**Product**
A collapsible, apple-shaped fruit basket for the table. It stores flat and opens into a bowl.

**Who it is for and why**
- Households with small kitchens, and people buying them a gift.
- An ordinary fruit bowl takes up a shelf when empty. This one should slip in beside the trays and look good enough to leave out.

**Use**
- Holds 2 kg of whole fruit, with apples and oranges up to 90 mm across.
- At least 50 mm deep when filled.
- Air reaches the fruit from the sides. Nothing over 20 mm across falls through.
- Opened and folded by hand, with no tools and no loose parts. No step takes more than 10 N.
- Filled on the table, carried empty in one hand.
- Stands empty on a surface tilted 10° without tipping.

**Size and mass**
- Folded, it fits a slot 350 mm high, 280 mm wide and 25 mm deep.
- Under 500 g.
- It mates with nothing but the table top.

**Environment**
- Indoor kitchen: damp hands, fruit juice, seasonal changes in humidity.
- No rust. Surfaces that touch fruit are safe for food.

**Look**
- Folded, it reads at once as an apple with leaves and a stem.

**Making and price**
- 2,000 a year.
- A premium gift: looks and feel come before lowest cost.
- Made by a small woodworking shop. It has no scroll saw, and its narrowest router cutter for full-depth cuts in board is 3 mm.

**Design reasoning**

**What the brief comes down to**

The hard pair is a 25 mm slot and a bowl at least 50 mm deep. A rigid bowl cannot meet both, so the bowl must change shape. The other loads are 20 N of fruit, often lopsided, a 10° tilt, and a hand that should need no more than 10 N.

**One board, three pieces**

I make everything from one thickness of pine. An upright apple-shaped frame is stand and handle. The panel that fills its opening swings level and becomes the bowl, and a small foot turns crosswise to hold the frame up.

The board is 18 mm. At 23 mm it would still fit the slot, but the mass would rise from about 0.4 kg to 0.51 kg, over the limit. At 12 mm, the 10 mm counterbores for the pivot screws would leave 1 mm of wood on each side; 18 mm leaves 4 mm.

**Making a flat panel deep**

One choice is a set of loose concentric rings that drop and catch on each other. To catch, their walls must lean by more than the gap over the thickness. With a 1.5 mm gap that is 1.5/18, or about 5°, and a plain laser cuts only square.

The other choice is one continuous spiral cut. It leaves rim, turns and floor in one piece, needs no bevel and has no loose parts, so I take it.

The cut is 1.5 mm wide. Our 3 mm router cutter could cut the spiral too, but four turns of the wider kerf would shrink the floor from 135 x 97 mm to about 123 x 85 mm. So I plan on a laser, though the brief names none.

The cut frees three turns, 6 mm wide and 18 mm deep, about 1.4 m long in all. Two turns would raise the twist for the same drop by about a third. Four would take another 15 mm off the floor each way.

**Letting the floor sink, then stopping it**

The strip acts as a soft coil spring. I estimate 34 to 50 mm of sag per newton, still to be tested. That is far too soft to carry fruit, so the frame's lower rail does it. The flat panel's underside is 109 mm above the table and the rail's top is at 42.7 mm. Less a 1 mm cork pad, the floor drops about 65 mm.

Holding the stiffest strip down there takes about 65/34 = 1.9 N. At the sides, where the strip is 6 mm wide and the lever 87 mm, the shear stress is 1.9 x 87 / (0.267 x 18 x 6²) = 1 MPa. Pine bears 1.5 to 2 MPa even across the grain. The shape is elastic: free, the bowl is flat.

At the front, the first turn sinks about 20 mm. That is more than the board's thickness, so the rim no longer backs it. Fruit then bends it outward just where it runs across the grain. I widen it there to 10.5 mm, which cuts that stress by (10.5/6)², about three times.

**Swinging without rubbing**

Two screws form a level axis 118 mm above the table. The rim is 1.5 mm smaller than the opening all round, because its corners sweep a larger circle than its middle. At the rear they reach √(85.5² + 9²) = 86.0 mm, and the opening is at 87 mm. Spacers 1.5 mm thick hold the side gap, between flats on frame and rim.

Each screw is fast in the rim and turns in the frame on its plain shank. A wave washer under its head gives a steady drag as the wood moves. Open, this drag and the cork pad on the rail keep the bowl level under an even load. The user pushes the floor flush before swinging the panel back.

**Standing up**

The frame alone has flats only 14 mm deep under its lobes. With the centre of mass up to 140 mm high, it would tip at 3°. A fixed cross foot would not fit the slot. Two swivelling feet would double the hardware, and neither would stand under the load. One foot in the middle stands straight below the point where the floor rests.

It is 112 mm long. Crosswise, its tips and the two lobes form a diamond whose nearest edge is 50 mm from the centre. Turned back, it lies in the arch between the lobes, within the board's thickness.

Its M4 screw passes right through the rail to a lock nut, so no thread relies on end grain. The nut ends 5.5 mm above the table and the screw tip 2.2 mm.

**Grain and process**

- **Frame:** routed from both faces, then counterbored and drilled on edge. Its grain runs upright, along the cheeks.
- **Bowl:** the spiral is lasered in the flat board. The rim's outside is then routed and the pilot holes drilled. Its grain matches the frame's, so both swell alike. The cut starts in a 13 mm hole at the rear of the floor, which also keeps it from splitting on. The charred kerf walls are sanded and varnished with the spiral held open.
- **Foot:** routed on its side from both faces, with the grain along its length, then drilled.

All three get a food-safe varnish before assembly.

**Bought parts**

- Two 4 x 20 round-head wood screws.
- One M4 x 40 countersunk screw and its lock nut.
- Three plain washers and three wave washers.
- Two phenolic laminate spacers.
- One 25 mm cork pad.

All the metal is stainless.

**Assembly**

1. Stick the pad under the floor.
2. Put the foot screw down through the rail. Add foot, washer, wave washer and nut, and tighten to a light drag.
3. Hold the bowl in the opening and slip in the spacers.
4. Drive the pivot screws with their washers until the panel swings with a light drag.

**Check against the brief**

- **Folded size:** met when new. 305 x 245 mm and 19 mm thick, including the pad. If the strip creeps, the floor may stand out of the folded panel, and the slot leaves only 6 mm for that; to be tested.
- **Mass:** met, about 0.4 kg.
- **2 kg of fruit up to 90 mm:** missed in part. I estimate 1.1 MPa in the first turn with fruit up to 85 mm, against 1.6 MPa allowed. The first turn is 168 mm wide inside, so two hard 90 mm fruit side by side can jam and crack it, at an estimated 2.7 MPa. Before release the bowl must change from solid pine to three-layer pine board with a crosswise middle layer, and the strip's stresses, its sag and the laser time must be worked out again. A full bowl of apples is only about 1.4 kg, so 2 kg has to be heaped; whether it stays put is to be tested.
- **Depth:** met when filled, 65 mm. In stiff wood the empty floor may hang up to 22 mm higher until the first fruit seats it, and higher still in the layered board, whose middle layer stiffens the strip.
- **Air and fall-through:** air is met, through slits up to about 10 mm high. The largest hole is 13 mm, which meets the limit under an even load. A lopsided load tips the floor on the rail by more than 10° and may widen a slit; to be tested.
- **No tools, no loose parts:** met.
- **Hand force:** lifting the floor is met, as floor and strip weigh only 1.7 N. The drag of swing and foot is set at assembly; to be tested.
- **10° tilt:** met with the foot crosswise. The centre of mass shifts 140 x tan 10° = 25 mm, and 50 mm is available.
- **Carried empty in one hand:** met, by the 55 mm neck under the leaves. Lifted full, the rail would lose the foot's support and bend across its grain, and it could break and drop the fruit. Before release the frame must change to the same layered board, with the middle layer at least half its thickness because the 4.2 mm foot screw hole runs through it, and be tested by lifting it with 2 kg in the bowl. The model still has both bowl and frame in solid pine.
- **Kitchen use:** no rust is met by the stainless fasteners, and food safety rests on the varnish. That isn't shown yet: a product must be chosen whose maker declares it fit for food contact. How far the strip creeps if left open for months, and how seasonal damp changes the drag of the swing, are to be tested.
- **Apple look:** met.
- **Volume and price:** not costed. I estimate 55 minutes of laser time a bowl, or about 1,800 hours a year. I expect that to be the main cost. The shop must still say whether it has a laser for the 18 mm layered board with enough hours free or must buy the cutting in; then the price must be worked out, all before release.

One more weak spot: the pivot screws hold only 10 mm in the rim, which has no more room, and in the layered board that is end grain. They carry little, but must not be overtightened. The drag of each swing also tries to unscrew one of them, so their hold in that board must be proved by repeated folding before release.

design.py (build123d, millimetres) builds the pieces and their assembly, and ends with product, the parts list, where each made piece names the folder of its shop programs. Its other words: bodies: what moves as one, the first standing still; joints: a tree, each at 0 in the pose drawn; after: joints that move first; holds_by: the pair that keeps a setting, or hand, or load; stops: copies that meet at the end of a range; springs: their two ends; order: each copy with the way it comes from, and how far; show: about six seconds of the product at work; carries: the load of its use; yearly: how many are made in a year; spec: the ratings, loads, sizes and flows of such a product.

FILE: design.py
"""Collapsible fruit basket: an apple-shaped frame, a one-piece spiral bowl that swings in it, and a swivel foot."""
from functools import cache
from math import cos, radians, sin

from build123d import *

BOARD = 18
BACK = Plane.XY.offset(-BOARD / 2)  # the wooden pieces lie flat about their middle plane
EDGE_R, EASE_R = 2, 1  # round-over of the frame; of the rim and the foot

# Frame: x across, y up from the table. Cheek and leaf underside are mirrored; the crown runs from tip to tip.
ARCH_TOP, ARCH_SEAT = 24, 12  # height of the arch and half of its flat
LOBE_IN, LOBE_OUT = 62, 75
LEAF_TIP = (78, 275)
CHEEK = [(LOBE_OUT, 0), (87, 9), (102, 25), (114.5, 47), (121.5, 74), (121.5, 107), (114, 140), (102.5, 161), (87.5, 179.5),
         (73, 193.5), (58.5, 203.5), (45, 209.5), (34.5, 212.5), (29, 215), (27.5, 219), (29.5, 223), (35, 225.5), (41.5, 228),
         (54, 235.5), (67, 248.5), (74.5, 261.5), LEAF_TIP]
CROWN = [LEAF_TIP, (67, 270.5), (57, 268.5), (44, 267.5), (31.5, 266), (21.5, 260.5), (15, 252), (12.5, 245.5), (10, 242), (6, 241),
         (3.5, 242.5), (2.5, 246), (3.5, 251.5), (7.5, 264), (14.5, 277), (23, 288), (26.5, 295), (24, 299), (17, 300.5), (13, 302.5),
         (10, 304.5), (7, 304), (4, 299.5), (-1, 287.5), (-5, 273.5), (-7.5, 258), (-8.5, 248), (-10.5, 243.5), (-14, 242.5),
         (-17.5, 244.5), (-20, 249), (-23, 255.5), (-30, 264.5), (-40.5, 269), (-53, 270.5), (-66, 272), (-LEAF_TIP[0], LEAF_TIP[1])]

# Apple curves about the pivot axis: height of the top, then each arc's radius and the heading at which it ends.
OPENING = (87, [(110, 46), (107, 68), (55, 88), (124, 115), (70, 147), (36, 216)])
WELL = (71, [(102, 35), (75, 80), (100, 115), (37, 212)])  # the first turn of the kerf
PIVOT_Z, SWING_GAP = 118, 1.5

# The bowl is one flat board. One kerf starts at the rear of the rim, runs to the right and frees three turns and the floor.
TURNS, PITCH = 3, 7.5
KERF = 1.5  # square to the board, where a scroll saw leaves a finer, bevelled one
STRIP_W = PITCH - KERF  # its edges are only broken by sanding
FRONT_GAIN = 4.5  # the first turn is this much wider at the front, where fruit presses it outward across its grain
ENTRY_D = 13  # the cut begins in this hole in the floor, which also keeps it from splitting on
# Open, the strip is twisted elastically until the floor lies on the frame's rail. It gives along lines that cross it aslant,
# to either hand in turn. Degrees down and up in each twelfth of its length:
SAG = [(5, 5), (5, 4), (0.5, 4.5), (5, 3), (4, 5), (1.5, 5), (4.5, 3.5), (3.5, 3.5), (3.5, 2.5), (2.5, 5), (2, 0.5), (1, 0.5)]
SAG_PAIRS, SAG_SLANT = 4, 3  # pairs of lines in a twelfth; how far their ends lead and lag
SAG_LINES = 2 * SAG_PAIRS * len(SAG)
PAD_D, PAD_T = 25, 1  # self-adhesive cork under the floor: it grips the rail and covers the screw head there

# Two sunk screws are fast in the rim and turn in the frame on their plain shanks; they set the drag of the swing
PIVOT_FLAT, FLAT_BLEND = 105, 15  # x of the flat that the spacer bears on
PIVOT_SEAT, PIVOT_SINK = 112, 10  # the counterbore's floor and diameter
PIVOT_L, PIVOT_PLAIN, PIVOT_HEAD, PIVOT_HEAD_H = 20, 8, 8, 2.8  # round-head wood screw, DIN 7996
PILOT_D, PILOT_DEPTH = 2.5, 10
SCREW_D, SCREW_HOLE = 4, 4.2
WASHER_BORE, WASHER_D, WASHER_T = 4.3, 9, 0.8  # M4
WAVE_T, WAVE_GAP = 0.5, 0.7  # wave washers, half way through their travel, keep the drag as the wood moves

FOOT_HALF, FOOT_TIP = 56, 2
FOOT_SEAT, FOOT_PAD, FOOT_RELIEF = 7, 14, 12
# The foot turns on a screw that passes through the rail to a lock nut
BOLT_L, BOLT_HEAD, BOLT_SINK = 40, 9, 10  # countersunk, ISO 10642
NUT_AF, NUT_H, NUT_HEX, NUT_COLLAR = 7, 5, 3.2, 6.6  # ISO 10511
UP = (0, 0, 1)


def apple(curve, inset=0):
    """The face inside an apple curve, less an even inset. A hollow arc closes each half at the dent."""
    top, arcs = curve
    with BuildSketch(mode=Mode.PRIVATE) as shape:
        with BuildLine():
            at, heading = Vector(0, top - inset), 0
            for radius, end in arcs:
                way = (cos(radians(heading)), -sin(radians(heading)))
                at, heading = JernArc(at, way, radius - inset, heading - end) @ 1, end
            mirror(about=Plane.YZ)
            TangentArc(at, (-at.X, at.Y), tangent=(cos(radians(heading)), -sin(radians(heading))))
        make_face()
    return shape.face()


def opening(inset=0):
    """The frame's opening, less an inset, with a flat square to the axis at each pivot."""
    with BuildSketch(mode=Mode.PRIVATE) as shape:
        add(apple(OPENING, inset))
        Rectangle(2 * (PIVOT_FLAT - inset), 2 * PIVOT_Z, mode=Mode.INTERSECT)
        fillet(shape.edges().filter_by(Axis.Y).vertices(), FLAT_BLEND - inset)
    return shape.face()


def one_turn(set_back):
    """Radius and sweep of each arc in a turn of the kerf. The two at the rear left are eased so that it ends one pitch further in,
    and shorter arcs at the sides set its front back."""
    radii, ends = zip(*WELL[1])
    sweeps = [b - a for a, b in zip((0, *ends), ends)]
    across = [sin(radians(end)) - sin(radians(end - sweep)) for end, sweep in zip(ends, sweeps)]
    down = [cos(radians(end - sweep)) - cos(radians(end)) for end, sweep in zip(ends, sweeps)]
    radii = [*radii[:2], radii[2] - set_back / down[2], radii[3]]
    dent = sum(r * x for r, x in zip(radii, across)) / sin(radians(ends[-1]))
    ease = PITCH / (across[0] * down[1] - across[1] * down[0])
    left = [radii[0] + ease * across[1], radii[1] - ease * across[0], *radii[2:]]
    return list(zip([*radii, dent, *left[::-1]], [*sweeps, 2 * (180 - ends[-1]), *sweeps[::-1]]))


@cache
def spiral(inset, turns=1, first=0):
    """A line that runs an inset inside the middle of the kerf, in the flat board, from the start of one of its turns."""
    with BuildLine(mode=Mode.PRIVATE) as line:
        at, way = Vector(0, WELL[0] - inset - first * PITCH), Vector(1, 0)
        for turn in range(first, first + turns):
            for radius, sweep in one_turn(FRONT_GAIN if turn else 0):
                arc = JernArc(at, way, abs(radius - inset - turn * PITCH), -sweep)
                at, way = arc @ 1, arc % 1
    return Wire(line.edges())


def within(inset, turn=0):
    """The face inside one turn of such a line."""
    line = spiral(inset, first=turn)
    return Face(Wire([*line.edges(), Edge.make_line(line @ 1, line @ 0)]))


def kerf_ends():
    """The middles of the kerf's round end in the rim and of the entry hole in the floor."""
    return Vector(0, WELL[0]), Vector(0, WELL[0] - (TURNS + 1) * PITCH + (KERF - ENTRY_D) / 2)


def strip_edge(share, side):
    """A point on the flat strip's outer (1) or inner (-1) edge, at a share of its length."""
    middle = spiral(PITCH / 2, TURNS)
    at = middle @ share + (middle % share).rotate(Axis.Z, 90) * side * STRIP_W / 2
    return at if side > 0 else spiral(-KERF / 2, TURNS, first=1).closest_points(at)[0]


@cache
def sag_lines():
    """Inner end, outer end and downward angle of each line along which the strip gives."""
    angles = [angle / SAG_PAIRS for down, up in SAG for angle in (down, -up) * SAG_PAIRS]
    slant = SAG_SLANT / spiral(PITCH / 2, TURNS).length
    return [(*(strip_edge((n + 0.5) / SAG_LINES + side * slant * (-1) ** n, side) for side in (-1, 1)), angle)
            for n, angle in enumerate(angles)]


@cache
def sunk(lines=SAG_LINES):
    """Where the wood beyond so many of those lines hangs; beyond them all, the floor."""
    if not lines:
        return Location()
    inner, outer, angle = sag_lines()[lines - 1]
    return sunk(lines - 1) * Location(inner, outer - inner, angle) * Pos(-inner)


def both_sides(x, y, z):
    """A place on the right and its twin on the left, each with its z pointing outward."""
    return [Location((side * x, y, z), (0, side * 90, 0)) for side in (1, -1)]


def frame_outline():
    with BuildSketch(mode=Mode.PRIVATE) as outline:
        with BuildLine():
            TangentArc((ARCH_SEAT, ARCH_TOP), (LOBE_IN, 0), tangent=(1, 0))
            Line((LOBE_IN, 0), (LOBE_OUT, 0))
            Spline(CHEEK)
            mirror(about=Plane.YZ)
            Line((-ARCH_SEAT, ARCH_TOP), (ARCH_SEAT, ARCH_TOP))
            Spline(CROWN)
        make_face()
    return outline.face()


def frame_opening():
    return Pos(0, PIVOT_Z) * opening()


def rail_top():
    return frame_opening().outer_wire().intersect(Axis.Y).sort_by(Axis.Y)[0].Y


def make_frame():
    with BuildPart() as frame:
        extrude(BACK * frame_outline(), BOARD, UP)
        fillet(frame.edges().filter_by(Plane.XY), EDGE_R)
        extrude(BACK * frame_opening(), BOARD, UP, mode=Mode.SUBTRACT)
        with Locations(both_sides(PIVOT_SEAT, PIVOT_Z, 0)):
            Hole(SCREW_HOLE / 2, BOARD)
            Cylinder(PIVOT_SINK / 2, BOARD, align=(Align.CENTER, Align.CENTER, Align.MIN), mode=Mode.SUBTRACT)
        with Locations(Location((0, rail_top()), (-90, 0, 0))):
            CounterSinkHole(SCREW_HOLE / 2, BOLT_SINK / 2, BOLT_L, counter_sink_angle=90)
    return frame.part


def make_bowl():
    kerf_end, entry = kerf_ends()
    with BuildPart() as bowl:
        # Rim
        extrude(BACK * opening(SWING_GAP), BOARD, UP)
        fillet(bowl.edges().filter_by(Plane.XY), EASE_R)
        with Locations(both_sides(PIVOT_FLAT - SWING_GAP, 0, 0)):
            Hole(PILOT_D / 2, PILOT_DEPTH)
        with BuildSketch():
            add(within(-KERF / 2))
            with Locations(kerf_end):
                Circle(KERF / 2)
        extrude(amount=BOARD / 2, both=True, mode=Mode.SUBTRACT)
        # Turns, through three sections to a line
        sections = []
        for n in range(3 * SAG_LINES + 1):
            inner, outer = (strip_edge(n / (3 * SAG_LINES), side) for side in (-1, 1))
            across = Plane((inner + outer) / 2, x_dir=outer - inner, z_dir=(outer - inner).cross(Vector(UP)))
            sections.append(sunk((n + 1) // 3) * Face.make_rect((outer - inner).length, BOARD, across))
        loft(sections)
        # Floor
        with BuildSketch(sunk()):
            add(within(KERF / 2, TURNS))
            with Locations(entry):
                Circle(ENTRY_D / 2, mode=Mode.SUBTRACT)
        extrude(amount=BOARD / 2, both=True)
    return bowl.part


def make_pad():
    with BuildPart() as pad:
        with BuildSketch():
            Circle(PAD_D / 2)
        extrude(amount=-PAD_T)
    return pad.part


def foot_outline():
    pad = FOOT_HALF - FOOT_PAD
    with BuildSketch(mode=Mode.PRIVATE) as outline:
        with BuildLine():
            TangentArc((FOOT_SEAT, ARCH_TOP), (FOOT_HALF, FOOT_TIP), tangent=(1, 0))
            Polyline((FOOT_HALF, FOOT_TIP), (FOOT_HALF, 0), (pad, 0))
            TangentArc((FOOT_SEAT, FOOT_RELIEF), (pad, 0), tangent=(1, 0))
            mirror(about=Plane.YZ)
            for y in (ARCH_TOP, FOOT_RELIEF):
                Line((-FOOT_SEAT, y), (FOOT_SEAT, y))
        make_face()
    return outline.face()


def make_foot():
    with BuildPart() as foot:
        extrude(BACK * foot_outline(), BOARD, UP)
        fillet(foot.edges().filter_by(Plane.XY), EASE_R)
        with Locations(Location((0, FOOT_RELIEF), (90, 0, 0))):
            Hole(SCREW_HOLE / 2)
    return foot.part


def make_washer(thickness):
    with BuildPart() as washer:
        with BuildSketch():
            Circle(WASHER_D / 2)
            Circle(WASHER_BORE / 2, mode=Mode.SUBTRACT)
        extrude(amount=thickness)
    return washer.part


def make_pivot_screw():
    with BuildPart() as screw:
        with BuildSketch():
            Circle(PIVOT_HEAD / 2)
        extrude(amount=PIVOT_HEAD_H)
        fillet(screw.edges().sort_by(Axis.Z)[-1], 0.8 * PIVOT_HEAD_H)
        with BuildSketch():
            Circle(SCREW_D / 2)
        extrude(amount=-PIVOT_L)
    return screw.part


def make_foot_screw():
    with BuildPart() as screw:
        below = (Align.CENTER, Align.CENTER, Align.MAX)
        Cone(SCREW_D / 2, BOLT_HEAD / 2, (BOLT_HEAD - SCREW_D) / 2, align=below)
        Cylinder(SCREW_D / 2, BOLT_L, align=below)
    return screw.part


def make_lock_nut():
    with BuildPart() as nut:
        with BuildSketch():
            RegularPolygon(NUT_AF / 2, 6, major_radius=False)
        extrude(amount=NUT_HEX)
        with BuildSketch():
            Circle(NUT_COLLAR / 2)
        extrude(amount=NUT_H)
        Hole(SCREW_D / 2)
    return nut.part


UNDER_FLOOR = Pos(0, 0, PIVOT_Z) * sunk() * Pos(0, 0, -BOARD / 2)

if __name__ == "__main__":
    pivot_screw = make_pivot_screw()
    washer, wave_washer, spacer = make_washer(WASHER_T), make_washer(WAVE_T), make_washer(SWING_GAP)
    seats = [*both_sides(PIVOT_SEAT, 0, PIVOT_Z), Location((0, 0, FOOT_RELIEF), (180, 0, 0))]
    assembly = Compound(children=[
        Rot(90, 0, 0) * make_frame(),  # Frame-1
        Pos(0, 0, PIVOT_Z) * make_bowl(),  # Bowl-1
        UNDER_FLOOR * make_pad(),  # Pad-1
        Rot(90, 90, 0) * make_foot(),  # Foot-1
        *[place * spacer for place in both_sides(PIVOT_FLAT - SWING_GAP, 0, PIVOT_Z)],  # Spacer
        *[place * washer for place in seats],  # Washer
        *[place * Pos(0, 0, WASHER_T + WAVE_GAP - WAVE_T) * wave_washer for place in seats],  # Wave washer
        *[place * Pos(0, 0, WASHER_T + WAVE_GAP) * pivot_screw for place in seats[:2]],  # Pivot screw
        Pos(0, 0, rail_top() - (BOLT_SINK - BOLT_HEAD) / 2) * make_foot_screw(),  # Foot screw-1
        seats[2] * Pos(0, 0, WASHER_T + WAVE_GAP) * make_lock_nut(),  # Lock nut-1
    ])

FLOOR_AT = UNDER_FLOOR.position
DROP = round(PIVOT_Z - BOARD / 2 - FLOOR_AT.Z, 1)
FLAT = {"lift": DROP}
SWING = [-24, 204]  # level at 0, folded at 90; at both ends the rim meets the frame
STAINLESS = {"material": "stainless steel 304", "finish": "stainless steel"}  # A2, except for the wave washers

product = {
    "name": "Collapsible apple fruit basket",
    "yearly": 2000,
    "pieces": {
        **{name: {"folder": name.lower(), "material": "pine", "finish": "#b4702c varnished pine"} for name in ("Frame", "Bowl", "Foot")},
        "Pad": {"bought": f"self-adhesive cork pad {PAD_D} x {PAD_T}", "material": "cork", "finish": "#b4854c cork"},
        "Pivot screw": {"bought": f"round-head wood screw DIN 7996 {SCREW_D} x {PIVOT_L}", **STAINLESS,
                        "threads": [{"male": True, "d": SCREW_D, "pitch": -1.8, "from": [0, 0, -PIVOT_PLAIN], "to": [0, 0, -PIVOT_L]}]},
        "Spacer": {"bought": f"fibre washer {WASHER_BORE} x {WASHER_D} x {SWING_GAP}", "material": "phenolic laminate", "finish": "brown plastic"},
        "Foot screw": {"bought": f"ISO10642 M{SCREW_D}x{BOLT_L}", **STAINLESS},
        "Lock nut": {"bought": f"ISO10511 M{SCREW_D}", **STAINLESS},
        "Washer": {"bought": f"ISO7089 M{SCREW_D}", **STAINLESS},
        "Wave washer": {"bought": f"DIN137 M{SCREW_D}", **STAINLESS, "material": "stainless spring steel 301"},
    },
    # The bowl is a spiral spring, flat when free: its outer end is the rim, and its inner end is the floor with the pad
    "bodies": {"frame": ["Frame-1"], "foot": ["Foot-1"], "rim": ["Bowl-1", "Pivot screw-1", "Pivot screw-2"], "floor": ["Pad-1"]},
    "springs": [{"copy": "Bowl-1", "from": ["rim", [FLOOR_AT.X, FLOOR_AT.Y, PIVOT_Z + BOARD / 2]], "to": ["floor", FLOOR_AT]}],
    "joints": [
        # The floor is lifted flush before the bowl swings
        {"name": "swing", "type": "hinge", "on": "frame", "moves": "rim", "at": [0, 0, PIVOT_Z], "axis": [1, 0, 0], "range": SWING,
         "after": FLAT, "holds_by": ["Spacer-1", "Bowl-1"]},
        {"name": "swivel", "type": "hinge", "on": "frame", "moves": "foot", "at": [0, 0, ARCH_TOP], "axis": [0, 0, 1],
         "holds_by": ["Foot-1", "Frame-1"]},
        {"name": "lift", "type": "slide", "on": "rim", "moves": "floor", "at": FLOOR_AT, "axis": [0, 0, 1], "range": [0, DROP],
         "holds_by": "load"},
    ],
    "stops": [*[{"joint": "swing", "at": end, "between": ["Bowl-1", "Frame-1"]} for end in SWING],
              {"joint": "lift", "at": 0, "between": ["Pad-1", "Frame-1"]}],
    "order": [
        {"group": "bowl", "steps": [{"put": ["Bowl-1"]}, {"put": ["Pad-1"], "from": [0, 0, -1], "travel": 10}]},
        {"put": ["Frame-1"]},
        {"put": ["Foot screw-1"], "from": [0, 0, 1], "travel": 45},
        *[{"put": [copy], "from": [0, 0, -1], "travel": 30} for copy in ("Foot-1", "Washer-3", "Wave washer-3", "Lock nut-1")],
        {"put": ["@bowl"], "path": [[0, 0, 4], [0, -120, 0]]},
        {"put": ["Spacer-1", "Spacer-2"], "from": [0, 1, 0], "travel": 100},
        *[{"put": [f"{name}-{n}"], "from": [side, 0, 0], "travel": 35}
          for n, side in ((1, 1), (2, -1)) for name in ("Washer", "Wave washer", "Pivot screw")],
    ],
    "show": [{"move": FLAT, "seconds": 1.2}, {"move": {"swing": 90}, "seconds": 1.2}, {"move": {"swivel": 90}, "seconds": 0.7},
             {"move": {"swivel": 0}, "seconds": 0.7}, {"move": {"swing": 0}, "seconds": 1.2}, {"move": {"lift": 0}, "seconds": 1.2}],
    "carries": [{"on": ["Bowl-1"], "newtons": 20}],
    "spec": {"size": [240, None, 310], "grams": 400},
}
